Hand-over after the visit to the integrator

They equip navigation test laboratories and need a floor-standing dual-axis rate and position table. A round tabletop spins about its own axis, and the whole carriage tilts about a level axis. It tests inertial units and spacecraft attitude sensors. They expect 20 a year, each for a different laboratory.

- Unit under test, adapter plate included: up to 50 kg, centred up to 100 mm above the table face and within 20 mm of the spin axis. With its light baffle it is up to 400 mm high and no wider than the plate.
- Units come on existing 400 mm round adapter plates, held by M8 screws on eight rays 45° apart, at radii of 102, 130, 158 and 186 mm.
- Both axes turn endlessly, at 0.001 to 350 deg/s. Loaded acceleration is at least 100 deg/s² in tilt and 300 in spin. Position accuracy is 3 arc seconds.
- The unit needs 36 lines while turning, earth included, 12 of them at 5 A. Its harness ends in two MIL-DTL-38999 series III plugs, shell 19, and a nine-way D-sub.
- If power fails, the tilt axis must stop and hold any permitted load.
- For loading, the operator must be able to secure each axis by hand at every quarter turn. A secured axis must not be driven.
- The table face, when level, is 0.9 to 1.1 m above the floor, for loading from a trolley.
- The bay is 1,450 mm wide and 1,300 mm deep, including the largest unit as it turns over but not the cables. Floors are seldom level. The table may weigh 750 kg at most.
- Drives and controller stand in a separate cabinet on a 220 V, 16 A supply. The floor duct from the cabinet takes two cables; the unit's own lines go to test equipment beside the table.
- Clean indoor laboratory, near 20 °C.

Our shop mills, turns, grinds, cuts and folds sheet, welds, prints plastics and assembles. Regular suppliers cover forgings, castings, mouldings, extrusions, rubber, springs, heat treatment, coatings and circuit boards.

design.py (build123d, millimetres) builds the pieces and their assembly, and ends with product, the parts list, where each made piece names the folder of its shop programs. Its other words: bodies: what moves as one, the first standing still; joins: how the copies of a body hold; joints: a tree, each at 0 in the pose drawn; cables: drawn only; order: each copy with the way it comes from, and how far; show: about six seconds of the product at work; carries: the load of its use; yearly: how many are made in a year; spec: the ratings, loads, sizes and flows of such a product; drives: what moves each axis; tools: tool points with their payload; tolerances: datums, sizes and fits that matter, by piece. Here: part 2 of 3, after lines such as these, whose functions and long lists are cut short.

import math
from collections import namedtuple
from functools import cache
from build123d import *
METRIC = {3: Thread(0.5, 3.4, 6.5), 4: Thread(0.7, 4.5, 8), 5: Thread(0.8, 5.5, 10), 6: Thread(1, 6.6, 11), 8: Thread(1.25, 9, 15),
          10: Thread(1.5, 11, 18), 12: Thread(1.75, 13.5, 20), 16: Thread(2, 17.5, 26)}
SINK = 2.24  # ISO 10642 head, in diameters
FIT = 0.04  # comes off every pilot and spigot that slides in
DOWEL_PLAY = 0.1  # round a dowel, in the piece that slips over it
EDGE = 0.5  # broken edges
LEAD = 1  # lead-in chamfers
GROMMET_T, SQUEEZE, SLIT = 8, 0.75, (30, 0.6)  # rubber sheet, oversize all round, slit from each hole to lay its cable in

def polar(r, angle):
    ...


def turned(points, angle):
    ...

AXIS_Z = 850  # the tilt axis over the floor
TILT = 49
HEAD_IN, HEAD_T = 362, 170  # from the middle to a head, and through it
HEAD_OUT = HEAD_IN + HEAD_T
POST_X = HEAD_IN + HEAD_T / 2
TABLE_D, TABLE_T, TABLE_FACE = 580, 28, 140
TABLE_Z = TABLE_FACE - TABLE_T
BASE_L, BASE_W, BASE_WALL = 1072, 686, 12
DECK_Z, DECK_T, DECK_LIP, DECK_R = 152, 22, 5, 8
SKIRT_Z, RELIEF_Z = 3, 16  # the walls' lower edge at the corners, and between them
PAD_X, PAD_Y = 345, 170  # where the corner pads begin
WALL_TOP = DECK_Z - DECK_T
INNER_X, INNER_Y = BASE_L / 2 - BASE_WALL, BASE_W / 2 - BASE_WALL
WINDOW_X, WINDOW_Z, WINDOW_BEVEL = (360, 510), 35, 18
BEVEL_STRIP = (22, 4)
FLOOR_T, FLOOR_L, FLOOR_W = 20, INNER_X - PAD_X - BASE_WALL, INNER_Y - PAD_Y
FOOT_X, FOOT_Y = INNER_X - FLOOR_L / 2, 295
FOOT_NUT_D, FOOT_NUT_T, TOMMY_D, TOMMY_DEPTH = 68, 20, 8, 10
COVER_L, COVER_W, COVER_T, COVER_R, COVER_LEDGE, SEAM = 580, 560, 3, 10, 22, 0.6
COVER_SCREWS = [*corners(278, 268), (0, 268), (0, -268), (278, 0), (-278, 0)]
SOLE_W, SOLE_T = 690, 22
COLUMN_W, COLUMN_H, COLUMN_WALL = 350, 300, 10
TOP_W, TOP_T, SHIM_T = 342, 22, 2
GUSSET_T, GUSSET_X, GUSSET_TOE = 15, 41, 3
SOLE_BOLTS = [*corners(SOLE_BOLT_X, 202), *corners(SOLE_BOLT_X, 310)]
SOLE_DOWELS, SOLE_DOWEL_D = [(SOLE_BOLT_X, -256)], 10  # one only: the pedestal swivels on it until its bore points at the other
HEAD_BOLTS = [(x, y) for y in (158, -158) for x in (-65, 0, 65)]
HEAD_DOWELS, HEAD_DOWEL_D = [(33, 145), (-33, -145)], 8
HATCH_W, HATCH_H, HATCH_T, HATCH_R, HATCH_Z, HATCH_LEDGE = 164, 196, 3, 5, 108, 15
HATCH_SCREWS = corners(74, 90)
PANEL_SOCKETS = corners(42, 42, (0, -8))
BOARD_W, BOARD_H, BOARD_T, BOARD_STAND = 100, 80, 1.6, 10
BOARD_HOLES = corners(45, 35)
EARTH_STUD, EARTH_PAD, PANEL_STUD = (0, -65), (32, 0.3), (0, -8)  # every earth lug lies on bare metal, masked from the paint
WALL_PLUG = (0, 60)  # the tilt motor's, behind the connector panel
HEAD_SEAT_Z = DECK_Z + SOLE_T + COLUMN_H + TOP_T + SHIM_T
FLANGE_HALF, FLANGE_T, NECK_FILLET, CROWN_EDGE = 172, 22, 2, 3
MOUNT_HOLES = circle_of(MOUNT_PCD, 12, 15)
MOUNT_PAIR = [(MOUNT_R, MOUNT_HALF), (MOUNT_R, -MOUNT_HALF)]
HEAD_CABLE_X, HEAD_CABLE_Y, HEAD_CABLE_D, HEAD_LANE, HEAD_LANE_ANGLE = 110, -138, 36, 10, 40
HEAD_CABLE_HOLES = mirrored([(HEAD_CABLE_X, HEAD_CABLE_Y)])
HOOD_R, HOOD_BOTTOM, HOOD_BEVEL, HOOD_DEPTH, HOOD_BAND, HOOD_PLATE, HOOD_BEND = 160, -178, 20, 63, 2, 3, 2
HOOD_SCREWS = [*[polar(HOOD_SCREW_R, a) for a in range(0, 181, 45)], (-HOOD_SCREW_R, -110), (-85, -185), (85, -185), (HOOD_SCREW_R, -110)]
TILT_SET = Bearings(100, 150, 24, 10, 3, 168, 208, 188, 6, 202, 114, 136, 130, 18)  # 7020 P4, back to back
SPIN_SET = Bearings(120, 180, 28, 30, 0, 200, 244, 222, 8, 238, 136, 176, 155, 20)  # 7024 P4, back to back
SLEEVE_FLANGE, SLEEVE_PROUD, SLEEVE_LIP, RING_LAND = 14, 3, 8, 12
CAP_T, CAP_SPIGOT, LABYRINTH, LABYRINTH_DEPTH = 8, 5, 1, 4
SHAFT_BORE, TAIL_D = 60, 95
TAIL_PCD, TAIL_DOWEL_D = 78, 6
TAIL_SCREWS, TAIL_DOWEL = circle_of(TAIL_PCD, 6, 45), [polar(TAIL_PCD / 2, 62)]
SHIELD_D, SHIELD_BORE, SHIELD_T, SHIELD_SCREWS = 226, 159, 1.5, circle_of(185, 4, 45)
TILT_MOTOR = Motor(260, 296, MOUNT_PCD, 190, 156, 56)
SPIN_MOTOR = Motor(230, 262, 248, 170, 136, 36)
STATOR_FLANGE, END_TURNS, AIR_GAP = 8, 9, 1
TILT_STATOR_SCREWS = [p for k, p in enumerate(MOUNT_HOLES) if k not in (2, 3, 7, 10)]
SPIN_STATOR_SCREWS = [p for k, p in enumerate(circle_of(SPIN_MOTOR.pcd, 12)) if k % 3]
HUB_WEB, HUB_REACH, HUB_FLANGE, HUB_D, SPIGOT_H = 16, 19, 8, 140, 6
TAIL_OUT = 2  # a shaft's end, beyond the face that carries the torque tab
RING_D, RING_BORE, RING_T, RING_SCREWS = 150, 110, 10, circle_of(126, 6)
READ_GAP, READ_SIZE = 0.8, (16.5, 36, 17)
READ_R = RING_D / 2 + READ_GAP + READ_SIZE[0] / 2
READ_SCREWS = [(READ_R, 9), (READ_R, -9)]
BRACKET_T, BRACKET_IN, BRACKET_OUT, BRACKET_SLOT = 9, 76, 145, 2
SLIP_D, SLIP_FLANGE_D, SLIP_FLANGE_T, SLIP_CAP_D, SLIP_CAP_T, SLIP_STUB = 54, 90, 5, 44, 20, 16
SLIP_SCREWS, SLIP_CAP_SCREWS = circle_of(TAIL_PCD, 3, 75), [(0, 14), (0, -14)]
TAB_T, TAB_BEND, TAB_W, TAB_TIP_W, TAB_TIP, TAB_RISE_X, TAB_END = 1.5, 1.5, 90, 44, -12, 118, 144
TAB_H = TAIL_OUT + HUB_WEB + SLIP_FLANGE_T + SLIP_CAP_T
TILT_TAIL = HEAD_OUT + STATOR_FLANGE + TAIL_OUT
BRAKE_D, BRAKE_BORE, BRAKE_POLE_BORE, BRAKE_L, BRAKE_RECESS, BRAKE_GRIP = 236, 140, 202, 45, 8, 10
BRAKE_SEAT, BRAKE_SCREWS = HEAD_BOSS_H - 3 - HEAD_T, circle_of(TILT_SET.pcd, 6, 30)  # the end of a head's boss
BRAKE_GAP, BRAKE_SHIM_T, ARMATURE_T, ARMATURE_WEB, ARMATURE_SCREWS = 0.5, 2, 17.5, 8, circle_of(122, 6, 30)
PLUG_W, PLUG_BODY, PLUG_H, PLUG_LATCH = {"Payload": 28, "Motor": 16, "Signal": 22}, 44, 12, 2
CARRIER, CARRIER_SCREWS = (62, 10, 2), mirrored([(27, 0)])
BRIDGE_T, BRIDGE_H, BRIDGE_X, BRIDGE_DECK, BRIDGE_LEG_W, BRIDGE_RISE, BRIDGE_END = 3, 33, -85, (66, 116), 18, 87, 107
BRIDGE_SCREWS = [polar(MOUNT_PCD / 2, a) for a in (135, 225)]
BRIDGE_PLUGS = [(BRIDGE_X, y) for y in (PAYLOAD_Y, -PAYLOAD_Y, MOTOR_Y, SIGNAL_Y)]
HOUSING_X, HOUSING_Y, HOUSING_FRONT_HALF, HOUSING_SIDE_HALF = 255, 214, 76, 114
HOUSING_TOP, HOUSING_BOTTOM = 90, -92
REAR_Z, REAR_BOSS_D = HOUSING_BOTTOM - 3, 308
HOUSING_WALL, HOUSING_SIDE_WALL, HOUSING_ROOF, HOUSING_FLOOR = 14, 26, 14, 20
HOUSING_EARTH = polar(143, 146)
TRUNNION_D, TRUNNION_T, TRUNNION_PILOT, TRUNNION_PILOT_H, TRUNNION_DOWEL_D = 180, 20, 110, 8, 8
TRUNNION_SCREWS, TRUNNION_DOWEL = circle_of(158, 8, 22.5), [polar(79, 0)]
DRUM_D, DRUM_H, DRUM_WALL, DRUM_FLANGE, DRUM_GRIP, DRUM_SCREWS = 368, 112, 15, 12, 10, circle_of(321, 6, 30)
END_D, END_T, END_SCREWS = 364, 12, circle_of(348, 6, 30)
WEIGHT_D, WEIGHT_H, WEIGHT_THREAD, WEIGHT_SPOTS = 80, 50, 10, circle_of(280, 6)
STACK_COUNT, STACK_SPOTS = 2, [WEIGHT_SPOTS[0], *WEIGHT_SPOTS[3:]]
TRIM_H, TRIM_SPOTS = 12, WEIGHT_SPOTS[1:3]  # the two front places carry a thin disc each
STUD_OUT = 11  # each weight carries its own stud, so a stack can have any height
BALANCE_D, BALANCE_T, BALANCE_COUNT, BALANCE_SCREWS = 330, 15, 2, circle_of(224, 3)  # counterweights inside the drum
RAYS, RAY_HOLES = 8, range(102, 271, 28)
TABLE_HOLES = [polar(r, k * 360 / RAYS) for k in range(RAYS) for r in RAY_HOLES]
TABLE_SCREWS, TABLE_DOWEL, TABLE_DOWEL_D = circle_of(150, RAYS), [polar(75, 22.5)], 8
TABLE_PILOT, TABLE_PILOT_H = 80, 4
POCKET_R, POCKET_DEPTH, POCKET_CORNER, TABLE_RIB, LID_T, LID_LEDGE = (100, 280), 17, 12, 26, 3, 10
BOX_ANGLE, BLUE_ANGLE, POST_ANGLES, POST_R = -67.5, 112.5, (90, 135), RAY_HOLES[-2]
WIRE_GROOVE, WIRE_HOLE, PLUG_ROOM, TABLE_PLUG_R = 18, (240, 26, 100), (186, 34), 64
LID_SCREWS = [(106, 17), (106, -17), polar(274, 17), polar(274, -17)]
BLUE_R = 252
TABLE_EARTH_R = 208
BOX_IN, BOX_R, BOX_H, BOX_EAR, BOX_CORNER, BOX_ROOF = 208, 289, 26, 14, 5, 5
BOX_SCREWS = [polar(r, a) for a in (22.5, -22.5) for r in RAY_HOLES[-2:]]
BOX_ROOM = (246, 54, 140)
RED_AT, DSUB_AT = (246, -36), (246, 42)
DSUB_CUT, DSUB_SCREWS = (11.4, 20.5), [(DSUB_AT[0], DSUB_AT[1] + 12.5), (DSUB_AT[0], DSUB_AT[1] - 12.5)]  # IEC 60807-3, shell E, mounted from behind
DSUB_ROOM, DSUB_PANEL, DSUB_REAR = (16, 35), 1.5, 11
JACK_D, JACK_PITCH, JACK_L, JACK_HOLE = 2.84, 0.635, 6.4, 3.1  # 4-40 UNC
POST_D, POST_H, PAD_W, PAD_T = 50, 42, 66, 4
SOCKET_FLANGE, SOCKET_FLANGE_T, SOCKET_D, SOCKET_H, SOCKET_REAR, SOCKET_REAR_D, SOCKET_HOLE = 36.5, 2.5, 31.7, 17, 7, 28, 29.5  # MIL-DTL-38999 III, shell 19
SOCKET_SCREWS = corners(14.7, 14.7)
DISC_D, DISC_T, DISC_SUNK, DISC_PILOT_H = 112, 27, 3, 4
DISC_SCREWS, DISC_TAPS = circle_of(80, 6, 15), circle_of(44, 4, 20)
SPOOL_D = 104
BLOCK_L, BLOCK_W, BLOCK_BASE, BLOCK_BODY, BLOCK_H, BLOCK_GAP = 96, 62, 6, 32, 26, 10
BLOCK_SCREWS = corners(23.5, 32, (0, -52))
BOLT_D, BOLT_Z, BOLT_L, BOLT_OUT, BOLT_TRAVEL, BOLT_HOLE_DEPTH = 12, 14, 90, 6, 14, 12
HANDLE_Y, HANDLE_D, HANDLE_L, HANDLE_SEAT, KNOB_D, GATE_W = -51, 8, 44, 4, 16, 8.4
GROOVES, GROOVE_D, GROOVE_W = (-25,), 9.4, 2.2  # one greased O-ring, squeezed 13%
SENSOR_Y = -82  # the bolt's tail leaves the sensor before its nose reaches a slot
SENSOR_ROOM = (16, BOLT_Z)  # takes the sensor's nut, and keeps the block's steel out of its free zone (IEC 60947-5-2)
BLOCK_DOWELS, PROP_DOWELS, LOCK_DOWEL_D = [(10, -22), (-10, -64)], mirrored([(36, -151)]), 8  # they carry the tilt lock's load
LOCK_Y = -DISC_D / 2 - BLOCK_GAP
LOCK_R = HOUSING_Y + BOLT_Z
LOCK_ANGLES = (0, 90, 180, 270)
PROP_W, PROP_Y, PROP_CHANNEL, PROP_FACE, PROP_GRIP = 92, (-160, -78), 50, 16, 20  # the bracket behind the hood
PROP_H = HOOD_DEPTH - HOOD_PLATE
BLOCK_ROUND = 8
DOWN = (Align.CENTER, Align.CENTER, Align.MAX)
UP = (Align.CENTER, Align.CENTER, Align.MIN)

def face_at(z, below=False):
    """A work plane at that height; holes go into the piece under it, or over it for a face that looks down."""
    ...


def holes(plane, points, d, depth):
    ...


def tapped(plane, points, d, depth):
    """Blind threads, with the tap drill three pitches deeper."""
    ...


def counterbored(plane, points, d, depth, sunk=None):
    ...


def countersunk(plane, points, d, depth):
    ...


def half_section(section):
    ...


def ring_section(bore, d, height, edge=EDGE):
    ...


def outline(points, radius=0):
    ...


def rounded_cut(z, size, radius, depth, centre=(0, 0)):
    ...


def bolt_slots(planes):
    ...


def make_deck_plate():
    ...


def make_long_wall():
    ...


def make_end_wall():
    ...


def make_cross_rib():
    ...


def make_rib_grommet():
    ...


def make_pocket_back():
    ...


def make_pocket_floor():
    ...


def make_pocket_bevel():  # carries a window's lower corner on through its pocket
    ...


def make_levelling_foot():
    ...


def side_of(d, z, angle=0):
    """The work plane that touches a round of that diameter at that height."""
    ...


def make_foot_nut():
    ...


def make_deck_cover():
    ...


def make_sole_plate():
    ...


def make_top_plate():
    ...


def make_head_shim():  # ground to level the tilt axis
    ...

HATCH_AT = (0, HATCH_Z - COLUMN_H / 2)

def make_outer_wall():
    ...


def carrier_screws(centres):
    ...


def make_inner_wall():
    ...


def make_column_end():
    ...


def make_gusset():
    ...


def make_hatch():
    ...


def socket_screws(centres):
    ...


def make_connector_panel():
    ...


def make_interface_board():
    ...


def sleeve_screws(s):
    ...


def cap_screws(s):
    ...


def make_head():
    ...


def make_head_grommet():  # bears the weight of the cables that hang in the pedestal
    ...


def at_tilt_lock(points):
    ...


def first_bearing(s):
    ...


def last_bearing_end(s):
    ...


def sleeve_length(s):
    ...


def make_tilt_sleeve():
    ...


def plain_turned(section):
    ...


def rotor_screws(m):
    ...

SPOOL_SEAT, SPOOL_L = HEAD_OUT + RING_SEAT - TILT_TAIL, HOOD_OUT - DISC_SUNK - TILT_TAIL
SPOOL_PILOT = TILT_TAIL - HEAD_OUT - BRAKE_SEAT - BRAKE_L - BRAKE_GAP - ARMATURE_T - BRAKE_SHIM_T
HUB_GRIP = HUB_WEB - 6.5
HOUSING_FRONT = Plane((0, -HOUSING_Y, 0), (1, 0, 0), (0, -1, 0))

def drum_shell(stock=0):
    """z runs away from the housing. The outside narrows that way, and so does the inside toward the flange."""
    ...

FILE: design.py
@cache
def make_drum():
    with BuildPart() as part:
        add(drum_shell())
        holes(face_at(DRUM_H), DRUM_SCREWS, METRIC[6].clear, DRUM_H)
        holes(face_at(DRUM_H), DRUM_SCREWS, METRIC[6].counterbore, DRUM_H - DRUM_GRIP)
        tapped(face_at(DRUM_H), END_SCREWS, 6, 15)
    return part.part


@cache
def make_end_plate():
    with BuildPart() as part:
        Cylinder(END_D / 2, END_T, align=UP)
        countersunk(face_at(END_T), END_SCREWS, 6, END_T)
        holes(face_at(END_T), WEIGHT_SPOTS, WEIGHT_THREAD, END_T)
        holes(face_at(END_T), BALANCE_SCREWS, 8, END_T)
    return part.part


@cache
def make_balance_disc():
    with BuildPart() as part:
        Cylinder(BALANCE_D / 2, BALANCE_T, align=UP)
        holes(face_at(BALANCE_T), BALANCE_SCREWS, METRIC[8].clear, BALANCE_T)
    return part.part


def weight_section(height):
    return [(WEIGHT_THREAD, 0), (WEIGHT_D, 0, LEAD), (WEIGHT_D, height, LEAD), (WEIGHT_THREAD, height)]


@cache
def make_counterweight():  # stacked to suit the payload, and tightened with a hook spanner
    with BuildPart() as part:
        revolve(half_section(weight_section(WEIGHT_H)))
        holes(side_of(WEIGHT_D, WEIGHT_H / 2), [(0, 0)], TOMMY_D, TOMMY_DEPTH)
    return part.part


@cache
def make_trim_weight():
    return plain_turned(weight_section(TRIM_H))


# ================================================================ tabletop: z runs from its underside
def sector(inset=0, radii=POCKET_R):
    """A pocket between two ribs, about the x axis."""
    half, (inner, outer) = 180 / RAYS, radii
    apex = (TABLE_RIB / 2 + inset) / math.sin(math.radians(half))
    with BuildSketch() as sketch:
        Circle(outer - inset)
        Circle(inner + 1.4 * inset, mode=Mode.SUBTRACT)
        add(outline([(apex, 0), *[(apex + x, y) for x, y in (polar(TABLE_D, -half), polar(TABLE_D, half))]]), mode=Mode.INTERSECT)
        fillet(sketch.vertices(), POCKET_CORNER)
    return sketch.sketch


WIRED = (BOX_ANGLE, BLUE_ANGLE)
PLAIN_POCKETS = [a for a in (BOX_ANGLE + k * 360 / RAYS for k in range(RAYS)) if a not in WIRED]
# A ring rib, with the two flush lids, is the spin bolt's unbroken track: the bolt goes home in a slot only
PLAIN_RADII = [(POCKET_R[0], LOCK_R - TABLE_RIB / 2), (LOCK_R + TABLE_RIB / 2, POCKET_R[1])]
TABLE_PLUG_SCREWS = [p for angle in WIRED for p in turned(carrier_screws([(TABLE_PLUG_R, 0)]), angle)]
BLUE_SCREWS = turned(socket_screws([(BLUE_R, 0)]), BLUE_ANGLE)
LID_HOLES = [p for angle in WIRED for p in turned(LID_SCREWS, angle)]


def wire_hole():
    with BuildSketch() as sketch:
        with Locations(Rot(0, 0, BOX_ANGLE) * Pos(WIRE_HOLE[0], 0)):
            SlotOverall(WIRE_HOLE[2], WIRE_HOLE[1], rotation=90)
    return sketch.sketch


@cache
def make_tabletop():
    top, under = face_at(TABLE_T), face_at(0, below=True)
    with BuildPart() as part:
        revolve(half_section([(0, 0), (TABLE_D, 0, LEAD), (TABLE_D, TABLE_T, LEAD), (0, TABLE_T)]))
        for angles, shape, depth in (*[(PLAIN_POCKETS, sector(0, radii), POCKET_DEPTH) for radii in PLAIN_RADII], (WIRED, sector(), LID_T), (WIRED, sector(LID_LEDGE), POCKET_DEPTH)):
            with BuildSketch():
                with Locations(*[Rot(0, 0, a) for a in angles]):
                    add(shape)
            extrude(amount=depth, mode=Mode.SUBTRACT)
        with BuildSketch():
            Rectangle(2 * POCKET_R[0] + 4 * LID_LEDGE, WIRE_GROOVE, rotation=BOX_ANGLE)
            RectangleRounded(*PLUG_ROOM, 9, rotation=BOX_ANGLE)
            Circle(SHAFT_BORE / 2)
        extrude(amount=POCKET_DEPTH, mode=Mode.SUBTRACT)
        holes(under, [(0, 0)], TABLE_PILOT, TABLE_PILOT_H + 1)
        holes(under, TABLE_DOWEL, TABLE_DOWEL_D + DOWEL_PLAY, 12)
        add(bolt_slots([Plane((*polar(LOCK_R, a), 0), (*polar(1, a), 0), (0, 0, -1)) for a in LOCK_ANGLES]), mode=Mode.SUBTRACT)
        tapped(face_at(POCKET_DEPTH, below=True), [polar(TABLE_EARTH_R, BOX_ANGLE)], 4, 5.5)
        tapped(face_at(POCKET_DEPTH, below=True), TABLE_PLUG_SCREWS, 3, 5)
        tapped(face_at(LID_T, below=True), LID_HOLES, 3, 7)
        extrude(wire_hole(), TABLE_T, mode=Mode.SUBTRACT)
        holes(top, [polar(BLUE_R, BLUE_ANGLE)], SOCKET_HOLE, TABLE_T - POCKET_DEPTH)
        tapped(top, BLUE_SCREWS, 3, 7)
        counterbored(top, TABLE_SCREWS, 10, TABLE_T)
        tapped(top, TABLE_HOLES, 8, 16)  # M8 on eight rays
    return part.part


@cache
def make_wiring_lid():
    with BuildPart() as part:
        extrude(offset(sector(), -SEAM / 2, mode=Mode.PRIVATE), LID_T, dir=(0, 0, 1))
        countersunk(face_at(0, below=True), LID_SCREWS, 3, LID_T)
    return part.part


def box_outline():
    half = 180 / RAYS
    apex = -BOX_EAR / math.sin(math.radians(half))
    with BuildSketch() as sketch:
        Circle(BOX_R)
        add(outline([(apex, 0), *[(apex + x, y) for x, y in (polar(TABLE_D, -half), polar(TABLE_D, half))]]), mode=Mode.INTERSECT)
        split(bisect_by=Plane.YZ.offset(BOX_IN))
        fillet(sketch.vertices(), BOX_CORNER)
    return sketch.sketch


@cache
def make_socket_box():
    top = face_at(BOX_H)
    with BuildPart() as part:
        extrude(box_outline(), BOX_H, dir=(0, 0, 1))
        add(rounded_cut(BOX_H - BOX_ROOF, BOX_ROOM[1:], 8, BOX_H, (BOX_ROOM[0], 0)), mode=Mode.SUBTRACT)
        add(rounded_cut(BOX_H - DSUB_PANEL, DSUB_ROOM, 4.5, BOX_ROOF, DSUB_AT), mode=Mode.SUBTRACT)
        add(rounded_cut(BOX_H, DSUB_CUT, 2.5, BOX_ROOF, DSUB_AT), mode=Mode.SUBTRACT)
        counterbored(top, BOX_SCREWS, 8, BOX_H)
        holes(top, [RED_AT], SOCKET_HOLE, BOX_ROOF)
        holes(top, socket_screws([RED_AT]), 3, BOX_ROOF)
        holes(top, DSUB_SCREWS, JACK_HOLE, BOX_ROOF)
    return part.part


POST_SECTION = [(8, 0), (POST_D, 0, LEAD), (POST_D, POST_H, LEAD), (8, POST_H)]


@cache
def make_trim_post():  # the two balance the socket box
    return plain_turned(POST_SECTION)


@cache
def make_post_pad():
    with BuildPart() as part:
        with BuildSketch():
            RectangleRounded(PAD_W, PAD_W, 2)
        extrude(amount=PAD_T)
        holes(face_at(PAD_T), [(0, 0)], METRIC[8].clear, PAD_T)
    return part.part


# ================================================================ locks
DISC_SECTION = [(0, -DISC_PILOT_H), (SHAFT_BORE - FIT, -DISC_PILOT_H, LEAD), (SHAFT_BORE - FIT, 0), (DISC_D, 0, EDGE), (DISC_D, DISC_T, LEAD), (0, DISC_T)]
DISC_SIDES = [side_of(DISC_D, DISC_SUNK + BOLT_Z, angle) for angle in LOCK_ANGLES]


@cache
def make_lock_disc():
    with BuildPart() as part:
        revolve(half_section(DISC_SECTION))
        counterbored(face_at(DISC_T), DISC_SCREWS, 6, DISC_T)
        tapped(face_at(DISC_T), DISC_TAPS, 4, 8)  # for the calibration polygon
        add(bolt_slots(DISC_SIDES), mode=Mode.SUBTRACT)
    return part.part


GATE_PATH = [(-BLOCK_BODY, HANDLE_Y), (0, HANDLE_Y), (0, HANDLE_Y + BOLT_TRAVEL), (BLOCK_BODY, HANDLE_Y + BOLT_TRAVEL)]
GATE_FLOOR = BOLT_Z - GATE_W / 2
BLOCK_END = Plane((0, 0, BOLT_Z), (1, 0, 0), (0, 1, 0))


@cache
def make_spin_lock_block():  # the handle rests in the lower gate while the axis is free, in the upper while it is locked
    with BuildPart() as part:
        with Locations((0, -BLOCK_L / 2, 0)):
            Box(BLOCK_W, BLOCK_L, BLOCK_BASE, align=UP)
            Box(BLOCK_BODY, BLOCK_L, BLOCK_H, align=UP)
        fillet(part.edges().filter_by(Axis.Y).group_by(Axis.Z)[-1], BLOCK_ROUND)
        with BuildSketch(Plane.XY.offset(GATE_FLOOR)):
            for a, b in zip(GATE_PATH, GATE_PATH[1:]):
                SlotCenterPoint(((a[0] + b[0]) / 2, (a[1] + b[1]) / 2), b, GATE_W)
        extrude(amount=BLOCK_H, mode=Mode.SUBTRACT)
        holes(BLOCK_END, [(0, 0)], BOLT_D, BLOCK_L)
        holes(face_at(BLOCK_BASE), BLOCK_SCREWS, METRIC[5].clear, BLOCK_BASE)
        holes(face_at(0, below=True), [(0, SENSOR_Y)], *SENSOR_ROOM)
    return part.part


@cache
def make_lock_block():  # the tilt axis's: its short lever calls for dowels
    with BuildPart() as part:
        add(make_spin_lock_block())
        holes(face_at(0, below=True), BLOCK_DOWELS, LOCK_DOWEL_D + DOWEL_PLAY, 7)
    return part.part


BOLT_TAIL = BOLT_OUT - BOLT_L
BOLT_SECTION = [(0, BOLT_TAIL), (BOLT_D - FIT, BOLT_TAIL, EDGE),
                *[(d, y + side * GROOVE_W / 2) for y in GROOVES for d, side in ((BOLT_D - FIT, -1), (GROOVE_D, -1), (GROOVE_D, 1), (BOLT_D - FIT, 1))],
                (BOLT_D - FIT, BOLT_OUT, 1.5), (0, BOLT_OUT)]


@cache
def make_lock_bolt():
    side = side_of(BOLT_D, HANDLE_Y, 180)
    with BuildPart() as part:
        revolve(half_section(BOLT_SECTION))
        holes(side, [(0, 0)], HANDLE_D + 0.2, BOLT_D / 2 - HANDLE_SEAT)
        holes(side, [(0, 0)], 5, BOLT_D)
    return part.part


HANDLE_THREAD_L = 8
HANDLE_SECTION = [(0, -HANDLE_THREAD_L), (5, -HANDLE_THREAD_L, EDGE), (5, -1.5), (3.8, -1.5), (3.8, 0), (HANDLE_D, 0), (HANDLE_D, HANDLE_L), (0, HANDLE_L)]


@cache
def make_lock_handle():
    with BuildPart() as part:
        revolve(half_section(HANDLE_SECTION))
        with Locations((0, 0, HANDLE_L)):
            Sphere(KNOB_D / 2)
    return part.part


PROP_SCREWS = turned(MOUNT_PAIR, 270)


@cache
def make_lock_bracket():  # takes the lock's force through the hood to the head
    middle, length = sum(PROP_Y) / 2, PROP_Y[1] - PROP_Y[0]
    with BuildPart() as part:
        with Locations((0, middle, 0)):
            Box(PROP_W, length, PROP_H, align=UP)
            Box(PROP_CHANNEL, length, PROP_H - PROP_FACE, align=UP, mode=Mode.SUBTRACT)
        counterbored(face_at(PROP_H), PROP_SCREWS, 6, PROP_H, PROP_H - PROP_GRIP)
        tapped(face_at(PROP_H), at_tilt_lock(BLOCK_SCREWS), 5, 10)
        holes(face_at(PROP_H), at_tilt_lock([(0, SENSOR_Y)]), 8, PROP_FACE)
        holes(face_at(PROP_H), at_tilt_lock(BLOCK_DOWELS), LOCK_DOWEL_D, 11)
        holes(face_at(PROP_H), PROP_DOWELS, LOCK_DOWEL_D + DOWEL_PLAY, PROP_H)
        holes(face_at(PROP_H), PROP_DOWELS, METRIC[6].counterbore, PROP_H - PROP_GRIP)
    return part.part


# ================================================================ bought parts
def driven(section, key, top, depth):
    with BuildPart() as part:
        revolve(half_section(section))
        with BuildSketch(face_at(top)):
            RegularPolygon(key / 2, 6, major_radius=False)
        extrude(amount=-depth, mode=Mode.SUBTRACT)
    return part.part


@cache
def cap_screw(d, length):  # ISO 4762
    head, key = {3: (5.5, 2.5), 4: (7, 3), 5: (8.5, 4), 6: (10, 5), 8: (13, 6), 10: (16, 8), 12: (18, 10), 16: (24, 14)}[d]
    return driven([(0, -length), (d, -length, min(0.12 * d, 0.6)), (d, 0), (head, 0), (head, d, 0.08 * d), (0, d)], key, d, 0.55 * d)


@cache
def button_screw(d, length):  # ISO 7380
    head = 1.9 * d
    return driven([(0, -length), (d, -length, 0.12 * d), (d, 0), (head, 0), (head, 0.08 * d), (0.9 * head, 0.22 * d), (0.7 * head, 0.42 * d), (0.45 * head, 0.55 * d), (0, 0.55 * d)], 0.6 * d, 0.55 * d, 0.35 * d)


@cache
def sunk_screw(d, length):  # ISO 10642
    return driven([(0, -length), (d, -length, 0.1 * d), (d, (1 - SINK) * d / 2), (SINK * d, 0), (0, 0)], 2 * d / 3, 0, 0.44 * d)


@cache
def dowel(d, length):  # ISO 2338
    return plain_turned([(0, 0), (d, 0, d / 10), (d, length, d / 10), (0, length)])


@cache
def stud(d, length):
    return plain_turned([(0, -length), (d, -length, 0.6), (d, 0), (0, 0)])


@cache
def clinch_stud():
    return plain_turned([(0, 0), (4, 0), (4, 10, EDGE), (0, 10)])


@cache
def standoff():
    with BuildPart() as part:
        with BuildSketch():
            RegularPolygon(2.75, 6, major_radius=False)
        extrude(amount=BOARD_STAND)
        Cylinder(1.5, 5, align=DOWN)
        holes(face_at(BOARD_STAND), [(0, 0)], 3, 7)
    return part.part


@cache
def earth_lug():
    with BuildPart() as part:
        Cylinder(4.5, 1, align=UP)
        with Locations((0, -9, 0)):
            Box(4, 12, 1, align=UP)
        with Locations((0, -11, 2)):
            Box(4, 8, 4)
        holes(face_at(1), [(0, 0)], 4.3, 1)
    return part.part


@cache
def toothed_washer():  # DIN 6797 A, pressed flat
    with BuildPart() as part:
        with BuildSketch():
            Circle(4)
            Circle(2.15, mode=Mode.SUBTRACT)
            with PolarLocations(4, 8):
                Rectangle(1.8, 1.2, mode=Mode.SUBTRACT)
        extrude(amount=0.5)
    return part.part


@cache
def bearing_ring(s, outer):
    """One ring of an angular-contact bearing; the row of balls is drawn with the inner one."""
    pitch, ball, land = (s.bore + s.od) / 2, 0.3 * (s.od - s.bore), 0.32 * (s.od - s.bore)
    with BuildPart() as part:
        revolve(half_section(ring_section(s.od - land, s.od, s.width, LEAD) if outer else ring_section(s.bore, s.bore + land, s.width, LEAD)))
        with Locations((0, 0, s.width / 2)):
            Torus(pitch / 2, ball / 2 + 0.03 * outer, mode=Mode.SUBTRACT if outer else Mode.ADD)
    return part.part


@cache
def locknut(s):  # DIN 981
    with BuildPart() as part:
        revolve(half_section([(s.bore, 0), (s.nut_d - 10, 0), (s.nut_d, 3), (s.nut_d, s.nut_t, EDGE), (s.bore, s.nut_t)]))
        with PolarLocations(s.nut_d / 2, 4):
            Box(10, 12, 2 * s.nut_t, mode=Mode.SUBTRACT)
    return part.part


@cache
def stator(m):
    """A laminated stack with 24 coils, in a steel jacket whose flange lies on z = 0. The lead leaves the end turns along the axis, inside the jacket."""
    length, bore, jacket = m.stack + 2 * END_TURNS, m.rotor_d + 2 * AIR_GAP, m.od - 12
    with BuildPart() as part:
        revolve(half_section([(jacket, STATOR_FLANGE), (m.flange_d, STATOR_FLANGE, EDGE), (m.flange_d, 0, EDGE), (m.od - FIT, 0), (m.od - FIT, -length, LEAD), (jacket, -length),
                              (jacket, END_TURNS - length), (bore, END_TURNS - length), (bore, -END_TURNS), (jacket, -END_TURNS)]))
        with Locations((0, 0, -length / 2)):
            with PolarLocations((bore + jacket) / 4, 24):
                Box((jacket - bore) / 2 - 8, bore / 9.5, length - 2)
        holes(face_at(STATOR_FLANGE), MOUNT_HOLES if m is TILT_MOTOR else SPIN_STATOR_SCREWS, METRIC[6].clear, STATOR_FLANGE)
    return part.part


@cache
def rotor(m):
    """A steel ring with 22 magnets; its screwed face lies on z = 0."""
    with BuildPart() as part:
        revolve(half_section([(m.rotor_bore, -m.stack, EDGE), (m.rotor_d, -m.stack), (m.rotor_d, 0), (m.rotor_bore, 0, LEAD)]))
        with PolarLocations(m.rotor_d / 2, 22, 4):
            Box(6, 3, 2 * m.stack, mode=Mode.SUBTRACT)
        holes(face_at(0), rotor_screws(m), 5, 12)
    return part.part


@cache
def brake_magnet():
    """Its permanent magnets hold the armature until the coil cancels them. It is centred on the bearing sleeve's end."""
    with BuildPart() as part:
        revolve(half_section([(TILT_SET.sleeve_d, 0, EDGE), (BRAKE_D, 0, LEAD), (BRAKE_D, BRAKE_L, EDGE), (BRAKE_POLE_BORE, BRAKE_L), (BRAKE_POLE_BORE, BRAKE_L - 3),
                              (BRAKE_BORE, BRAKE_L - 3), (BRAKE_BORE, BRAKE_RECESS), (TILT_SET.sleeve_d, BRAKE_RECESS)]))
        counterbored(face_at(BRAKE_L), BRAKE_SCREWS, 6, BRAKE_L, BRAKE_L - BRAKE_GRIP)
    return part.part


@cache
def brake_armature():
    """A pole ring on a flat spring and a web, with no play and no drag; its screwed face lies on z = 0."""
    with BuildPart() as part:
        revolve(half_section([(SPOOL_D, -ARMATURE_WEB), (BRAKE_POLE_BORE, -ARMATURE_WEB), (BRAKE_POLE_BORE, -ARMATURE_T), (BRAKE_D, -ARMATURE_T, EDGE), (BRAKE_D, 0, LEAD), (SPOOL_D, 0, EDGE)]))
        holes(face_at(0), ARMATURE_SCREWS, METRIC[6].clear, ARMATURE_WEB)
    return part.part


@cache
def lead_plug(kind):
    """A plug latched in its socket, on a carrier; the leads run along x."""
    with BuildPart() as part:
        Box(*CARRIER, align=UP)
        for side, less in ((-1, 0), (1, 2)):
            with Locations((side * PLUG_BODY / 4, 0, CARRIER[2])):
                Box(PLUG_BODY / 2, PLUG_W[kind] - less, PLUG_H - less, align=UP)
        with Locations((0, 0, CARRIER[2] + PLUG_H)):
            Box(PLUG_BODY / 3, 6, PLUG_LATCH, align=UP)
        holes(face_at(CARRIER[2]), CARRIER_SCREWS, METRIC[3].clear, CARRIER[2])
    return part.part


@cache
def encoder_ring():
    with BuildPart() as part:
        revolve(half_section(ring_section(RING_BORE, RING_D, RING_T, LEAD)))
        holes(face_at(RING_T), RING_SCREWS, METRIC[4].clear, RING_T)
    return part.part


@cache
def readhead():
    with BuildPart() as part:
        Box(*READ_SIZE, align=UP)
        chamfer(part.edges().filter_by(Axis.Z), 1.5)
        holes(face_at(READ_SIZE[2]), [(0, y) for _, y in READ_SCREWS], METRIC[3].clear, READ_SIZE[2])
    return part.part


@cache
def slip_ring_body(length):
    with BuildPart() as part:
        revolve(half_section([(0, -length), (SLIP_D, -length, LEAD), (SLIP_D, 0), (SLIP_FLANGE_D, 0), (SLIP_FLANGE_D, SLIP_FLANGE_T, EDGE),
                              (SLIP_STUB + 0.1, SLIP_FLANGE_T), (SLIP_STUB + 0.1, 10 - length), (0, 10 - length)]))
        holes(face_at(SLIP_FLANGE_T), SLIP_SCREWS, METRIC[4].clear, SLIP_FLANGE_T)
    return part.part


@cache
def slip_ring_core(length):
    top = SLIP_FLANGE_T + SLIP_CAP_T
    with BuildPart() as part:
        revolve(half_section([(0, 12 - length), (SLIP_STUB, 12 - length), (SLIP_STUB, SLIP_FLANGE_T + 1), (SLIP_CAP_D, SLIP_FLANGE_T + 1), (SLIP_CAP_D, top, EDGE), (0, top)]))
        holes(face_at(top), SLIP_CAP_SCREWS, 3, 8)
    return part.part


@cache
def socket():
    with BuildPart() as part:
        with BuildSketch():
            RectangleRounded(SOCKET_FLANGE, SOCKET_FLANGE, 3)
        extrude(amount=SOCKET_FLANGE_T)
        Cylinder(SOCKET_D / 2, SOCKET_H, align=UP)
        Cylinder(SOCKET_REAR_D / 2, SOCKET_REAR, align=DOWN)
        holes(face_at(SOCKET_H), [(0, 0)], 26, 10)
        holes(face_at(SOCKET_FLANGE_T), SOCKET_SCREWS, METRIC[3].clear, SOCKET_FLANGE_T)
    return part.part


@cache
def dust_cap():
    return plain_turned([(0, -6), (26, -6, EDGE), (26, 0), (28, 0), (28, 4, 1.5), (0, 4)])


PLUG_L = 62


@cache
def cable_plug():
    with BuildPart() as part:
        revolve(half_section([(0, -9), (25.8, -9), (25.8, 0), (SOCKET_D, 0), (SOCKET_D, -10), (38, -10, LEAD), (38, 12, LEAD), (31, 12), (31, 20), (34, 20, LEAD), (34, 36, LEAD),
                              (28, 38), (28, 52), (22, 54), (22, PLUG_L), (0, PLUG_L)]))
        with PolarLocations(19, 12):
            Cylinder(1.5, 30, mode=Mode.SUBTRACT)
    return part.part


@cache
def plug_collar():
    return plain_turned(ring_section(22, 29, 8, LEAD))


DSUB_NUTS, DSUB_NUT_H = [(0, y - DSUB_AT[1]) for _, y in DSUB_SCREWS], 4


@cache
def dsub_socket():
    """The flange's front lies on z = 0, with a clinch nut behind each hole."""
    with BuildPart() as part:
        with BuildSketch():
            RectangleRounded(12.5, 31, 1)
        extrude(amount=-1)
        with BuildSketch():
            RectangleRounded(10.7, 19.3, 2.5)
        extrude(amount=-DSUB_REAR)
        extrude(outline([(-4, -8.2), (4, -6.8), (4, 6.8), (-4, 8.2)], 2), 6, dir=(0, 0, 1))
        with Locations(*DSUB_NUTS):
            Cylinder(2.5, DSUB_NUT_H, align=DOWN)
        holes(face_at(0), DSUB_NUTS, JACK_D, DSUB_NUT_H)
    return part.part


@cache
def jack_post():
    with BuildPart() as part:
        with BuildSketch():
            RegularPolygon(4.75 / 2, 6, major_radius=False)
        extrude(amount=4.8)
        Cylinder(JACK_D / 2, JACK_L, align=DOWN)
        holes(face_at(4.8), [(0, 0)], JACK_D, 4)
    return part.part


SENSOR_L = 30


@cache
def lock_sensor():
    return plain_turned([(0, -SENSOR_L), (8, -SENSOR_L, EDGE), (8, 0, EDGE), (0, 0)])


@cache
def nut(d, across, height):
    with BuildPart() as part:
        with BuildSketch():
            RegularPolygon(across / 2, 6, major_radius=False)
            Circle(d / 2, mode=Mode.SUBTRACT)
        extrude(amount=height)
    return part.part


@cache
def o_ring():
    with BuildPart() as part:
        Torus(GROOVE_D / 2 + 0.75, 0.75)
    return part.part


# ================================================================ where everything stands
def frame(origin, x, z):
    return Plane(origin, x, z).location


def lift(z):
    return Pos(0, 0, z)


def spots(frames, points, z=0, turn=Location()):
    return [f * Pos(x, y, z) * turn for f in (frames if isinstance(frames, list) else [frames]) for x, y in points]


FLIP = Rot(180, 0, 0)
BOTH = [Rot(0, 0, 180), Location()]  # left then right, or rear then front
CENTRE = lift(AXIS_Z)
OUTWARD = [turn * frame((0, 0, 0), (0, 1, 0), (1, 0, 0)) for turn in BOTH]  # z along the tilt axis, y up
CRADLE = CENTRE * Rot(TILT, 0, 0)
PEDESTALS = [turn * Pos(POST_X, 0, DECK_Z) for turn in BOTH]
COLUMNS = [p * lift(SOLE_T + COLUMN_H / 2) for p in PEDESTALS]
HATCHES = [c * OUTWARD[1] * Pos(*HATCH_AT, HEAD_T / 2 - HATCH_T) for c in COLUMNS]
PANEL, BOARD = HATCHES[0] * lift(HATCH_T), COLUMNS[0] * OUTWARD[1] * Pos(*HATCH_AT, COLUMN_WALL - HEAD_T / 2)
HEAD_SEATS = [p * lift(HEAD_SEAT_Z - DECK_Z) for p in PEDESTALS]
HEADS = LEFT, RIGHT = [CENTRE * side * lift(HEAD_OUT) for side in OUTWARD]
TILT_SLEEVES = [CENTRE * side * lift(HEAD_IN - SLEEVE_PROUD) for side in OUTWARD]
TILT_JOURNALS = [CRADLE * side * lift(HEAD_IN - SLEEVE_PROUD) for side in OUTWARD]
TRUNNIONS = [CRADLE * side * lift(HOUSING_X) for side in OUTWARD]
TILT_HUB, SPOOL = [CRADLE * side * lift(TILT_TAIL) for side in OUTWARD]
TILT_TAB = LEFT * lift(STATOR_FLANGE) * Rot(0, 0, 90)
SPIN_SLEEVE = CRADLE * lift(HOUSING_TOP + SLEEVE_PROUD) * FLIP
REAR = CRADLE * lift(REAR_Z) * FLIP
SPIN_HUB = REAR * lift(TAIL_OUT)
HUBS = [TILT_HUB, SPOOL, SPIN_HUB]
READ_MOUNTS = [RIGHT, RIGHT * Rot(0, 0, 180), REAR * Rot(0, 0, 90), REAR * Rot(0, 0, 270)]
RINGS = [SPOOL * lift(SPOOL_SEAT), SPIN_HUB * lift(HUB_WEB - SPIGOT_H)]
DRUM = CRADLE * lift(HOUSING_BOTTOM) * FLIP
END = DRUM * lift(DRUM_H + END_T)
TABLE = CRADLE * lift(TABLE_Z)
TOP = CRADLE * lift(TABLE_FACE)
BOX = TOP * Rot(0, 0, BOX_ANGLE)
SOCKETS = [*spots(PANEL, PANEL_SOCKETS), BOX * Pos(*RED_AT, BOX_H), TOP * Rot(0, 0, BLUE_ANGLE) * Pos(BLUE_R, 0)]
PANEL_BLUE, PANEL_RED, PANEL_DRIVE, PANEL_SIGNAL, TABLE_RED, TABLE_BLUE = SOCKETS
POSTS = [TOP * Rot(0, 0, a) * Pos(POST_R, 0) for a in POST_ANGLES]
LOCKS = [RIGHT * Pos(0, LOCK_Y, HOOD_DEPTH), CRADLE * HOUSING_FRONT.location * Pos(0, TABLE_Z - BLOCK_GAP)]
BOLTS = [lock * lift(BOLT_Z) * Rot(-90, 0, 0) for lock in LOCKS]
DISC = SPOOL * lift(SPOOL_L)
PANEL_EARTH = PANEL * Pos(*PANEL_STUD) * FLIP * Rot(0, 0, 180)
EARTHS = [BOARD * Pos(*EARTH_STUD, -EARTH_PAD[1]) * Rot(0, 0, 90), CRADLE * Pos(*HOUSING_EARTH, REAR_Z) * FLIP * Rot(0, 0, 212),
          TABLE * Rot(0, 0, BOX_ANGLE) * Pos(TABLE_EARTH_R, 0, POCKET_DEPTH) * FLIP * Rot(0, 0, -90), PANEL_EARTH * lift(HATCH_T)]

BRAKE, ARMATURE = RIGHT * lift(BRAKE_SEAT), SPOOL * lift(-SPOOL_PILOT - BRAKE_SHIM_T)
BRIDGES = [TILT_TAB, REAR]
PLUGS = {"Payload plug": [*spots(BRIDGES, BRIDGE_PLUGS[:2], BRIDGE_H), *[TABLE * Rot(0, 0, a) * Pos(TABLE_PLUG_R, 0, POCKET_DEPTH) * FLIP for a in WIRED]],
         "Motor plug": [*spots(BRIDGES, BRIDGE_PLUGS[2:3], BRIDGE_H), BOARD * Pos(*WALL_PLUG)],
         "Signal plug": spots(BRIDGES, BRIDGE_PLUGS[3:], BRIDGE_H)}
WEIGHTS = [place for k in range(STACK_COUNT) for place in spots(END, STACK_SPOTS, k * WEIGHT_H, Rot(0, 0, 180 * k))]
TRIMS = spots(END, TRIM_SPOTS)
FEET = [turn * Pos(x, -FOOT_Y) for turn in BOTH for x in (-FOOT_X, FOOT_X)]


def upright_y(y, x=0, z=0):
    return frame((x, y, z), (1, 0, 0), (0, -1, 0))


def bearing_places(frames, s):
    return [f * lift(z) for f in frames for z in (first_bearing(s), last_bearing_end(s) - s.width)]


STUDS = {"Short stud": (WEIGHT_THREAD, 22), "Long stud": (WEIGHT_THREAD, 35), "Post stud": (8, 40)}
AT = {
    "Deck plate": [lift(WALL_TOP)],
    "Long wall": [turn * upright_y(-INNER_Y) for turn in BOTH],
    "End wall": [side * lift(INNER_X) for side in OUTWARD],
    "Cross rib": [side * Pos(0, (WALL_TOP + RELIEF_Z) / 2, PAD_X) for side in OUTWARD],
    "Rib grommet": [side * Pos(0, (WALL_TOP + RELIEF_Z) / 2, PAD_X + (BASE_WALL - GROMMET_T) / 2) for side in OUTWARD],
    "Pocket back": [turn * upright_y(BASE_WALL - PAD_Y, x, (WALL_TOP + RELIEF_Z) / 2) for turn in BOTH for x in (-FOOT_X, FOOT_X)],
    "Pocket floor": [turn * Pos(x, -PAD_Y - FLOOR_W / 2, WINDOW_Z - FLOOR_T) * BOTH[0] for turn in BOTH for x in (-FOOT_X, FOOT_X)],
    "Pocket bevel": [turn * Pos(x + s * FLOOR_L / 2, -PAD_Y - FLOOR_W / 2, WINDOW_Z) * Rot(0, -45 * s, 0) * lift(BEVEL_STRIP[0] / 2)
                     for turn in BOTH for x in (-FOOT_X, FOOT_X) for s in (-1, 1)],
    "Levelling foot": FEET,
    "Foot nut": [foot * lift(WINDOW_Z) * Rot(0, 0, 35) for foot in FEET],
    "Deck cover": [lift(DECK_Z - COVER_T)],
    "Deck cover screw": spots(Location(), COVER_SCREWS, DECK_Z),
    "Sole plate": PEDESTALS,
    "Inner wall": [c * OUTWARD[1] * lift(-HEAD_T / 2) for c in COLUMNS],
    "Outer wall": [c * OUTWARD[1] * lift(HEAD_T / 2 - COLUMN_WALL) for c in COLUMNS],
    "Column end": [c * turn * upright_y(COLUMN_WALL - COLUMN_W / 2) for c in COLUMNS for turn in BOTH],
    "Gusset": [p * turn * OUTWARD[1] * Pos(COLUMN_W / 2, SOLE_T, x - GUSSET_T / 2) for p in PEDESTALS for turn in reversed(BOTH) for x in (-GUSSET_X, GUSSET_X)],
    "Top plate": [p * lift(SOLE_T + COLUMN_H) for p in PEDESTALS],
    "Sole dowel": spots(PEDESTALS, SOLE_DOWELS, -14),
    "Sole bolt": spots(PEDESTALS, SOLE_BOLTS, SOLE_T),
    "Head shim": [seat * lift(-SHIM_T) for seat in HEAD_SEATS],
    "Head dowel": spots(HEAD_SEATS, HEAD_DOWELS, -12),
    "Head bolt": spots(HEAD_SEATS, HEAD_BOLTS, FLANGE_T),
    "Connector panel": HATCHES[:1],
    "Hatch": HATCHES[1:],
    "Hatch screw": spots(HATCHES, HATCH_SCREWS, HATCH_T),
    "Board standoff": spots(BOARD, BOARD_HOLES),
    "Interface board": [BOARD * lift(BOARD_STAND)],
    "Board screw": spots(BOARD, BOARD_HOLES, BOARD_STAND + BOARD_T),
    "Earth lug": EARTHS,
    "Earth washer": [e * lift(1) for e in EARTHS],
    "Earth screw": [e * lift(1.5) for e in EARTHS[:3]],
    "Earth stud": [PANEL_EARTH],
    "Earth nut": [EARTHS[3] * lift(1.5)],
    "Payload socket": [PANEL_BLUE, PANEL_RED, TABLE_RED, TABLE_BLUE],
    "Drive socket": [PANEL_DRIVE],
    "Signal socket": [PANEL_SIGNAL],
    "Socket screw": spots(SOCKETS, SOCKET_SCREWS, SOCKET_FLANGE_T),
    "Red cap": [s * lift(SOCKET_H) for s in (PANEL_RED, TABLE_RED)],
    "Blue cap": [s * lift(SOCKET_H) for s in (PANEL_BLUE, TABLE_BLUE)],
    "Cable plug": [s * lift(SOCKET_H) for s in (PANEL_DRIVE, PANEL_SIGNAL)],
    "Plug collar": [s * lift(SOCKET_H + PLUG_L - 8) for s in (PANEL_DRIVE, PANEL_SIGNAL)],
    "Head": HEADS,
    "Head grommet": [h * Pos(x, y, -GROMMET_T - 2) * Rot(0, 0, math.copysign(HEAD_LANE_ANGLE, x)) for h in HEADS for x, y in HEAD_CABLE_HOLES],
    "Tilt sleeve": TILT_SLEEVES,
    "Tilt sleeve screw": spots(TILT_SLEEVES, sleeve_screws(TILT_SET), 6.5, FLIP),
    "Tilt bearing outer": bearing_places(TILT_SLEEVES, TILT_SET),
    "Tilt bearing inner": bearing_places(TILT_JOURNALS, TILT_SET),
    "Tilt outer spacer": [f * lift(first_bearing(TILT_SET) + TILT_SET.width) for f in TILT_SLEEVES],
    "Tilt inner spacer": [f * lift(first_bearing(TILT_SET) + TILT_SET.width) for f in TILT_JOURNALS],
    "Locating ring": [TILT_SLEEVES[0] * lift(z) for z in (CAP_SPIGOT, last_bearing_end(TILT_SET))],
    "Tilt cap": TILT_SLEEVES,
    "Tilt cap screw": spots(TILT_SLEEVES, cap_screws(TILT_SET), -CAP_T, FLIP),
    "Tilt locknut": [f * lift(last_bearing_end(TILT_SET)) for f in TILT_JOURNALS],
    "Tilt stator": [LEFT],
    "Tilt stator screw": spots(LEFT, TILT_STATOR_SCREWS, STATOR_FLANGE),
    "Tilt rotor": [TILT_HUB * lift(-HUB_REACH)],
    "Tilt rotor hub": [TILT_HUB],
    "Rotor screw": [*spots(TILT_HUB, rotor_screws(TILT_MOTOR), HUB_FLANGE - HUB_REACH), *spots(SPIN_HUB, rotor_screws(SPIN_MOTOR), HUB_FLANGE - HUB_REACH)],
    "Hub dowel": spots(HUBS, TAIL_DOWEL, -8),
    "Hub screw": spots(HUBS, TAIL_SCREWS, HUB_GRIP),
    "Brake magnet": [BRAKE],
    "Brake screw": spots(BRAKE, BRAKE_SCREWS, BRAKE_GRIP),
    "Brake armature": [ARMATURE],
    "Brake shim": [ARMATURE],
    "Armature screw": spots(ARMATURE, ARMATURE_SCREWS, -ARMATURE_WEB, FLIP),
    "Encoder hub": [SPOOL],
    "Encoder ring": RINGS,
    "Encoder ring screw": spots(RINGS, RING_SCREWS, RING_T),
    "Readhead bracket": [m * Pos(READ_R, 0) for m in READ_MOUNTS],
    "Bracket screw": spots(READ_MOUNTS, MOUNT_PAIR, BRACKET_T),
    "Readhead": [m * Pos(READ_R, 0, BRACKET_T) for m in READ_MOUNTS],
    "Readhead screw": spots(READ_MOUNTS, READ_SCREWS, BRACKET_T + READ_SIZE[2]),
    "Tilt slip ring body": [TILT_HUB * lift(HUB_WEB)],
    "Tilt slip ring core": [TILT_TAB * lift(TAIL_OUT + HUB_WEB)],
    "Spin slip ring body": [SPIN_HUB * lift(HUB_WEB)],
    "Spin slip ring core": [SPIN_HUB * lift(HUB_WEB)],
    "Slip ring screw": spots([TILT_HUB, SPIN_HUB], SLIP_SCREWS, HUB_WEB + SLIP_FLANGE_T),
    "Torque tab": [TILT_TAB, REAR],
    "Tilt tab screw": spots(TILT_TAB, MOUNT_PAIR, TAB_T),
    "Spin tab screw": spots(REAR, MOUNT_PAIR, TAB_T),
    "Slip ring core screw": spots([TILT_TAB, REAR], SLIP_CAP_SCREWS, TAB_H + TAB_T),
    "Plug bridge": BRIDGES,
    "Bridge screw": spots(BRIDGES, BRIDGE_SCREWS, BRIDGE_T),
    **PLUGS,
    "Plug screw": spots([place for places in PLUGS.values() for place in places], CARRIER_SCREWS, CARRIER[2]),
    "Hood flange": HEADS,
    "Hood band": [h * lift(HOOD_PLATE) for h in HEADS],
    "Plain hood face": [LEFT * lift(HOOD_DEPTH - HOOD_PLATE)],
    "Lock hood face": [RIGHT * lift(HOOD_DEPTH - HOOD_PLATE)],
    "Hood screw": spots(HEADS, HOOD_SCREWS, HOOD_PLATE),
    "Lock bracket dowel": spots(RIGHT, PROP_DOWELS, -12),
    "Lock bracket": [RIGHT],
    "Lock bracket screw": spots(RIGHT, PROP_SCREWS, PROP_GRIP),
    "Lock disc": [DISC],
    "Lock disc screw": spots(DISC, DISC_SCREWS, DISC_T - 6.5),
    "Lock block dowel": spots(RIGHT, at_tilt_lock(BLOCK_DOWELS), PROP_H - 11),
    "Lock block": LOCKS[:1],
    "Spin lock block": LOCKS[1:],
    "Lock bolt": BOLTS,
    "Bolt ring": [b * lift(y) for b in BOLTS for y in GROOVES],
    "Lock handle": [b * Pos(-HANDLE_SEAT, 0, HANDLE_Y) * Rot(0, -90, 0) for b in BOLTS],
    "Tilt lock screw": spots(LOCKS[0], BLOCK_SCREWS, BLOCK_BASE),
    "Spin lock screw": spots(LOCKS[1], BLOCK_SCREWS, BLOCK_BASE),
    "Lock sensor": spots(LOCKS, [(0, SENSOR_Y)], BOLT_Z - BOLT_D / 2 - 1),
    "Sensor nut": [lock * Pos(0, SENSOR_Y, z) for lock, z in zip(LOCKS, (-HOOD_PLATE, 0))],
    "Tilting housing": [CRADLE],
    "Housing grommet": [CRADLE * lift(REAR_Z + HOUSING_FLOOR / 2)],
    "Trunnion": TRUNNIONS,
    "Trunnion dowel": spots(TRUNNIONS, TRUNNION_DOWEL, -11),
    "Trunnion screw": spots(TRUNNIONS, TRUNNION_SCREWS, TRUNNION_T),
    "Spin sleeve": [SPIN_SLEEVE],
    "Spin sleeve screw": spots(SPIN_SLEEVE, sleeve_screws(SPIN_SET), 6.5, FLIP),
    "Spin bearing outer": bearing_places([SPIN_SLEEVE], SPIN_SET),
    "Spin bearing inner": bearing_places([SPIN_SLEEVE], SPIN_SET),
    "Spin outer spacer": [SPIN_SLEEVE * lift(first_bearing(SPIN_SET) + SPIN_SET.width)],
    "Spin inner spacer": [SPIN_SLEEVE * lift(first_bearing(SPIN_SET) + SPIN_SET.width)],
    "Spin cap": [SPIN_SLEEVE],
    "Spin cap screw": spots(SPIN_SLEEVE, cap_screws(SPIN_SET), -CAP_T, FLIP),
    "Spindle": [TABLE * FLIP],
    "Spin locknut": [SPIN_SLEEVE * lift(last_bearing_end(SPIN_SET))],
    "Magnetic shield": [SPIN_SLEEVE * lift(sleeve_length(SPIN_SET))],
    "Shield screw": spots(SPIN_SLEEVE, SHIELD_SCREWS, sleeve_length(SPIN_SET) + SHIELD_T),
    "Spin stator": [REAR * lift(-STATOR_FLANGE)],
    "Spin stator screw": spots(REAR, SPIN_STATOR_SCREWS),
    "Spin rotor": [SPIN_HUB * lift(-HUB_REACH)],
    "Spin rotor hub": [SPIN_HUB],
    "Drum": [DRUM],
    "Drum screw": spots(DRUM, DRUM_SCREWS, DRUM_GRIP),
    "End plate": [END * lift(-END_T)],
    "End plate screw": spots(END, END_SCREWS),
    "Balance disc": [END * lift(-END_T - (k + 1) * BALANCE_T) for k in range(BALANCE_COUNT)],
    "Balance disc screw": spots(END, BALANCE_SCREWS, -END_T - BALANCE_COUNT * BALANCE_T, FLIP),
    "Short stud": [w * lift(STUDS["Short stud"][1] - STUD_OUT) for w in TRIMS],
    "Long stud": [w * lift(STUDS["Long stud"][1] - STUD_OUT) for w in WEIGHTS],
    "Counterweight": WEIGHTS,
    "Trim weight": TRIMS,
    "Tabletop": [TABLE],
    "Table dowel": spots(TABLE, TABLE_DOWEL, -7),
    "Table screw": spots(TOP, TABLE_SCREWS, -10.5),
    "Wiring lid": [TABLE * Rot(0, 0, a) for a in WIRED],
    "Lid screw": spots(TABLE, LID_HOLES, turn=FLIP),
    "Socket box": [BOX],
    "Socket box screw": spots(BOX, BOX_SCREWS, BOX_H - 8.5),
    "Data socket": spots(BOX, [DSUB_AT], BOX_H - DSUB_PANEL),
    "Data socket screw": spots(BOX, DSUB_SCREWS, BOX_H),
    "Post pad": POSTS,
    "Post stud": [p * lift(26) for p in POSTS],
    "Trim post": [p * lift(PAD_T) for p in POSTS],
}

WHITE, BLACK, BRIGHT = "#e3e3e0 paint", "blackened steel", "stainless steel"
MADE = {
    **dict.fromkeys(["Deck plate", "Long wall", "End wall", "Cross rib", "Pocket back", "Pocket floor", "Deck cover", "Sole plate", "Inner wall", "Outer wall", "Column end", "Gusset", "Top plate", "Hatch"], ("mild steel S235", WHITE)),
    **dict.fromkeys(["Hood flange", "Hood band", "Plain hood face", "Lock hood face", "Connector panel"], ("aluminium 5052-H32", WHITE)),
    **dict.fromkeys(["Tilt inner spacer", "Tilt outer spacer", "Spin inner spacer", "Spin outer spacer", "Locating ring", "Spin sleeve"], ("steel C45", "steel")),
    **dict.fromkeys(["Tilt cap", "Spin cap", "Tilt rotor hub", "Spin rotor hub", "Encoder hub", "Lock block", "Lock handle", "End plate"], ("steel C45", BLACK)),
    **dict.fromkeys(["Tilting housing", "Drum"], ("aluminium A356", WHITE)),
    **dict.fromkeys(["Readhead bracket", "Lock bracket", "Socket box", "Trim post"], ("aluminium 6061-T6", "aluminium")),
    **dict.fromkeys(["Wiring lid", "Post pad"], ("aluminium 5052-H32", "aluminium")),
    **dict.fromkeys(["Tabletop", "Torque tab"], ("stainless steel 304", BRIGHT)),
    **dict.fromkeys(["Trunnion", "Lock disc"], ("alloy steel 42CrMo4", BLACK)),
    "Spindle": ("alloy steel 42CrMo4", "steel"),
    "Lock bolt": ("alloy steel 42CrMo4", "steel"),
    "Spin lock block": ("steel C45", "nickel"),
    "Head": ("cast iron", WHITE),
    "Head shim": ("mild steel S235", "steel"),
    "Tilt sleeve": ("steel C45", "nickel"),
    "Levelling foot": ("steel C45", "zinc steel"),
    "Foot nut": ("steel C45", WHITE),
    "Counterweight": ("steel C45", "chrome"),
    "Magnetic shield": ("steel DC01", "zinc steel"),
    "Interface board": ("FR4", "green plastic"),
    "Trim weight": ("steel C45", "chrome"),
    **dict.fromkeys(["Rib grommet", "Head grommet", "Housing grommet"], ("rubber EPDM", "black rubber")),
    "Pocket bevel": ("mild steel S235", WHITE),
    "Brake shim": ("mild steel S235", "steel"),
    "Balance disc": ("mild steel S235", BLACK),
    "Plug bridge": ("aluminium 5052-H32", "aluminium"),
}
# Cap screws are of class 12.9, or A2 where they are bright. Screws, studs and handles that move with an axis, and those of the
# torque tabs and locks, go in with medium thread lock (a weight's stud in that weight only); the earth screws have toothed washers instead.
SCREWS = {  # name: kind, diameter, length, finish
    "Deck cover screw": ("ISO10642", 3, 8, WHITE), "Hatch screw": ("ISO10642", 3, 8, BRIGHT), "Lid screw": ("ISO10642", 3, 8, BRIGHT), "End plate screw": ("ISO10642", 6, 25, BLACK),
    "Hood screw": ("ISO4762", 5, 12, BRIGHT), "Socket screw": ("ISO7380", 3, 6, BRIGHT), "Plug screw": ("ISO7380", 3, 6, BRIGHT), "Board screw": ("ISO7380", 3, 6, BRIGHT),
    "Slip ring core screw": ("ISO7380", 3, 6, BRIGHT), "Sole bolt": ("ISO4762", 16, 40, WHITE), "Head bolt": ("ISO4762", 12, 40, WHITE), "Earth screw": ("ISO4762", 4, 6, BRIGHT),
    "Tilt sleeve screw": ("ISO4762", 6, 20, BLACK), "Spin sleeve screw": ("ISO4762", 6, 20, BLACK), "Tilt cap screw": ("ISO4762", 6, 20, BRIGHT), "Spin cap screw": ("ISO4762", 6, 20, BLACK),
    "Tilt stator screw": ("ISO4762", 6, 20, BLACK), "Spin stator screw": ("ISO4762", 6, 20, BLACK), "Hub screw": ("ISO4762", 6, 20, BLACK), "Bracket screw": ("ISO4762", 6, 20, BLACK),
    "Tilt tab screw": ("ISO4762", 6, 20, BLACK), "Spin tab screw": ("ISO4762", 6, 12, BLACK), "Drum screw": ("ISO4762", 6, 20, BLACK), "Lock bracket screw": ("ISO4762", 6, 30, BLACK),
    "Lock disc screw": ("ISO4762", 6, 30, BLACK), "Rotor screw": ("ISO4762", 5, 16, BLACK), "Tilt lock screw": ("ISO4762", 5, 16, BLACK), "Spin lock screw": ("ISO4762", 5, 14, BLACK),
    "Encoder ring screw": ("ISO4762", 4, 16, BRIGHT), "Slip ring screw": ("ISO4762", 4, 12, BLACK), "Shield screw": ("ISO4762", 4, 8, BLACK), "Readhead screw": ("ISO4762", 3, 25, BRIGHT),
    "Trunnion screw": ("ISO4762", 10, 35, BLACK), "Table screw": ("ISO4762", 10, 30, BRIGHT), "Socket box screw": ("ISO4762", 8, 30, BRIGHT), "Balance disc screw": ("ISO4762", 8, 40, BLACK),
    "Brake screw": ("ISO4762", 6, 20, BLACK), "Armature screw": ("ISO4762", 6, 20, BLACK), "Bridge screw": ("ISO4762", 6, 20, BLACK),
}
DOWELS = {"Sole dowel": (SOLE_DOWEL_D, 32), "Head dowel": (HEAD_DOWEL_D, 24), "Hub dowel": (TAIL_DOWEL_D, 18), "Trunnion dowel": (TRUNNION_DOWEL_D, 20), "Table dowel": (TABLE_DOWEL_D, 16),
          "Lock bracket dowel": (LOCK_DOWEL_D, 24), "Lock block dowel": (LOCK_DOWEL_D, 20)}


def copies(name, shape):
    return [place * shape for place in AT[name]]


def fasteners(name):
    if name in SCREWS:
        kind, d, length, _ = SCREWS[name]
        return copies(name, {"ISO4762": cap_screw, "ISO7380": button_screw, "ISO10642": sunk_screw}[kind](d, length))
    return copies(name, dowel(*DOWELS[name]) if name in DOWELS else stud(*STUDS[name]))


if __name__ == "__main__":
    assembly = Compound(children=[
        *copies("Deck plate", make_deck_plate()),  # Deck plate
        *copies("Long wall", make_long_wall()),  # Long wall
        *copies("End wall", make_end_wall()),  # End wall
        *copies("Cross rib", make_cross_rib()),  # Cross rib
        *copies("Rib grommet", make_rib_grommet()),  # Rib grommet
        *copies("Pocket back", make_pocket_back()),  # Pocket back
        *copies("Pocket floor", make_pocket_floor()),  # Pocket floor
        *copies("Pocket bevel", make_pocket_bevel()),  # Pocket bevel
        *copies("Levelling foot", make_levelling_foot()),  # Levelling foot
        *copies("Foot nut", make_foot_nut()),  # Foot nut
        *copies("Deck cover", make_deck_cover()),  # Deck cover
        *fasteners("Deck cover screw"),  # Deck cover screw
        *copies("Sole plate", make_sole_plate()),  # Sole plate
        *copies("Inner wall", make_inner_wall()),  # Inner wall
        *copies("Outer wall", make_outer_wall()),  # Outer wall
        *copies("Column end", make_column_end()),  # Column end
        *copies("Gusset", make_gusset()),  # Gusset
        *copies("Top plate", make_top_plate()),  # Top plate
        *fasteners("Sole dowel"),  # Sole dowel
        *fasteners("Sole bolt"),  # Sole bolt
        *copies("Head shim", make_head_shim()),  # Head shim
        *fasteners("Head dowel"),  # Head dowel
        *fasteners("Head bolt"),  # Head bolt
        *copies("Connector panel", make_connector_panel()),  # Connector panel
        *copies("Hatch", make_hatch()),  # Hatch
        *fasteners("Hatch screw"),  # Hatch screw
        *copies("Board standoff", standoff()),  # Board standoff
        *copies("Interface board", make_interface_board()),  # Interface board
        *fasteners("Board screw"),  # Board screw
        *copies("Earth lug", earth_lug()),  # Earth lug
        *copies("Earth washer", toothed_washer()),  # Earth washer
        *fasteners("Earth screw"),  # Earth screw
        *copies("Earth stud", clinch_stud()),  # Earth stud
        *copies("Earth nut", nut(4, 7, 3.2)),  # Earth nut
        *copies("Payload socket", socket()),  # Payload socket
        *copies("Drive socket", socket()),  # Drive socket
        *copies("Signal socket", socket()),  # Signal socket
        *fasteners("Socket screw"),  # Socket screw
        *copies("Red cap", dust_cap()),  # Red cap
        *copies("Blue cap", dust_cap()),  # Blue cap
        *copies("Cable plug", cable_plug()),  # Cable plug
        *copies("Plug collar", plug_collar()),  # Plug collar
        *copies("Head", make_head()),  # Head
        *copies("Head grommet", make_head_grommet()),  # Head grommet
        *copies("Tilt sleeve", make_tilt_sleeve()),  # Tilt sleeve
        *fasteners("Tilt sleeve screw"),  # Tilt sleeve screw
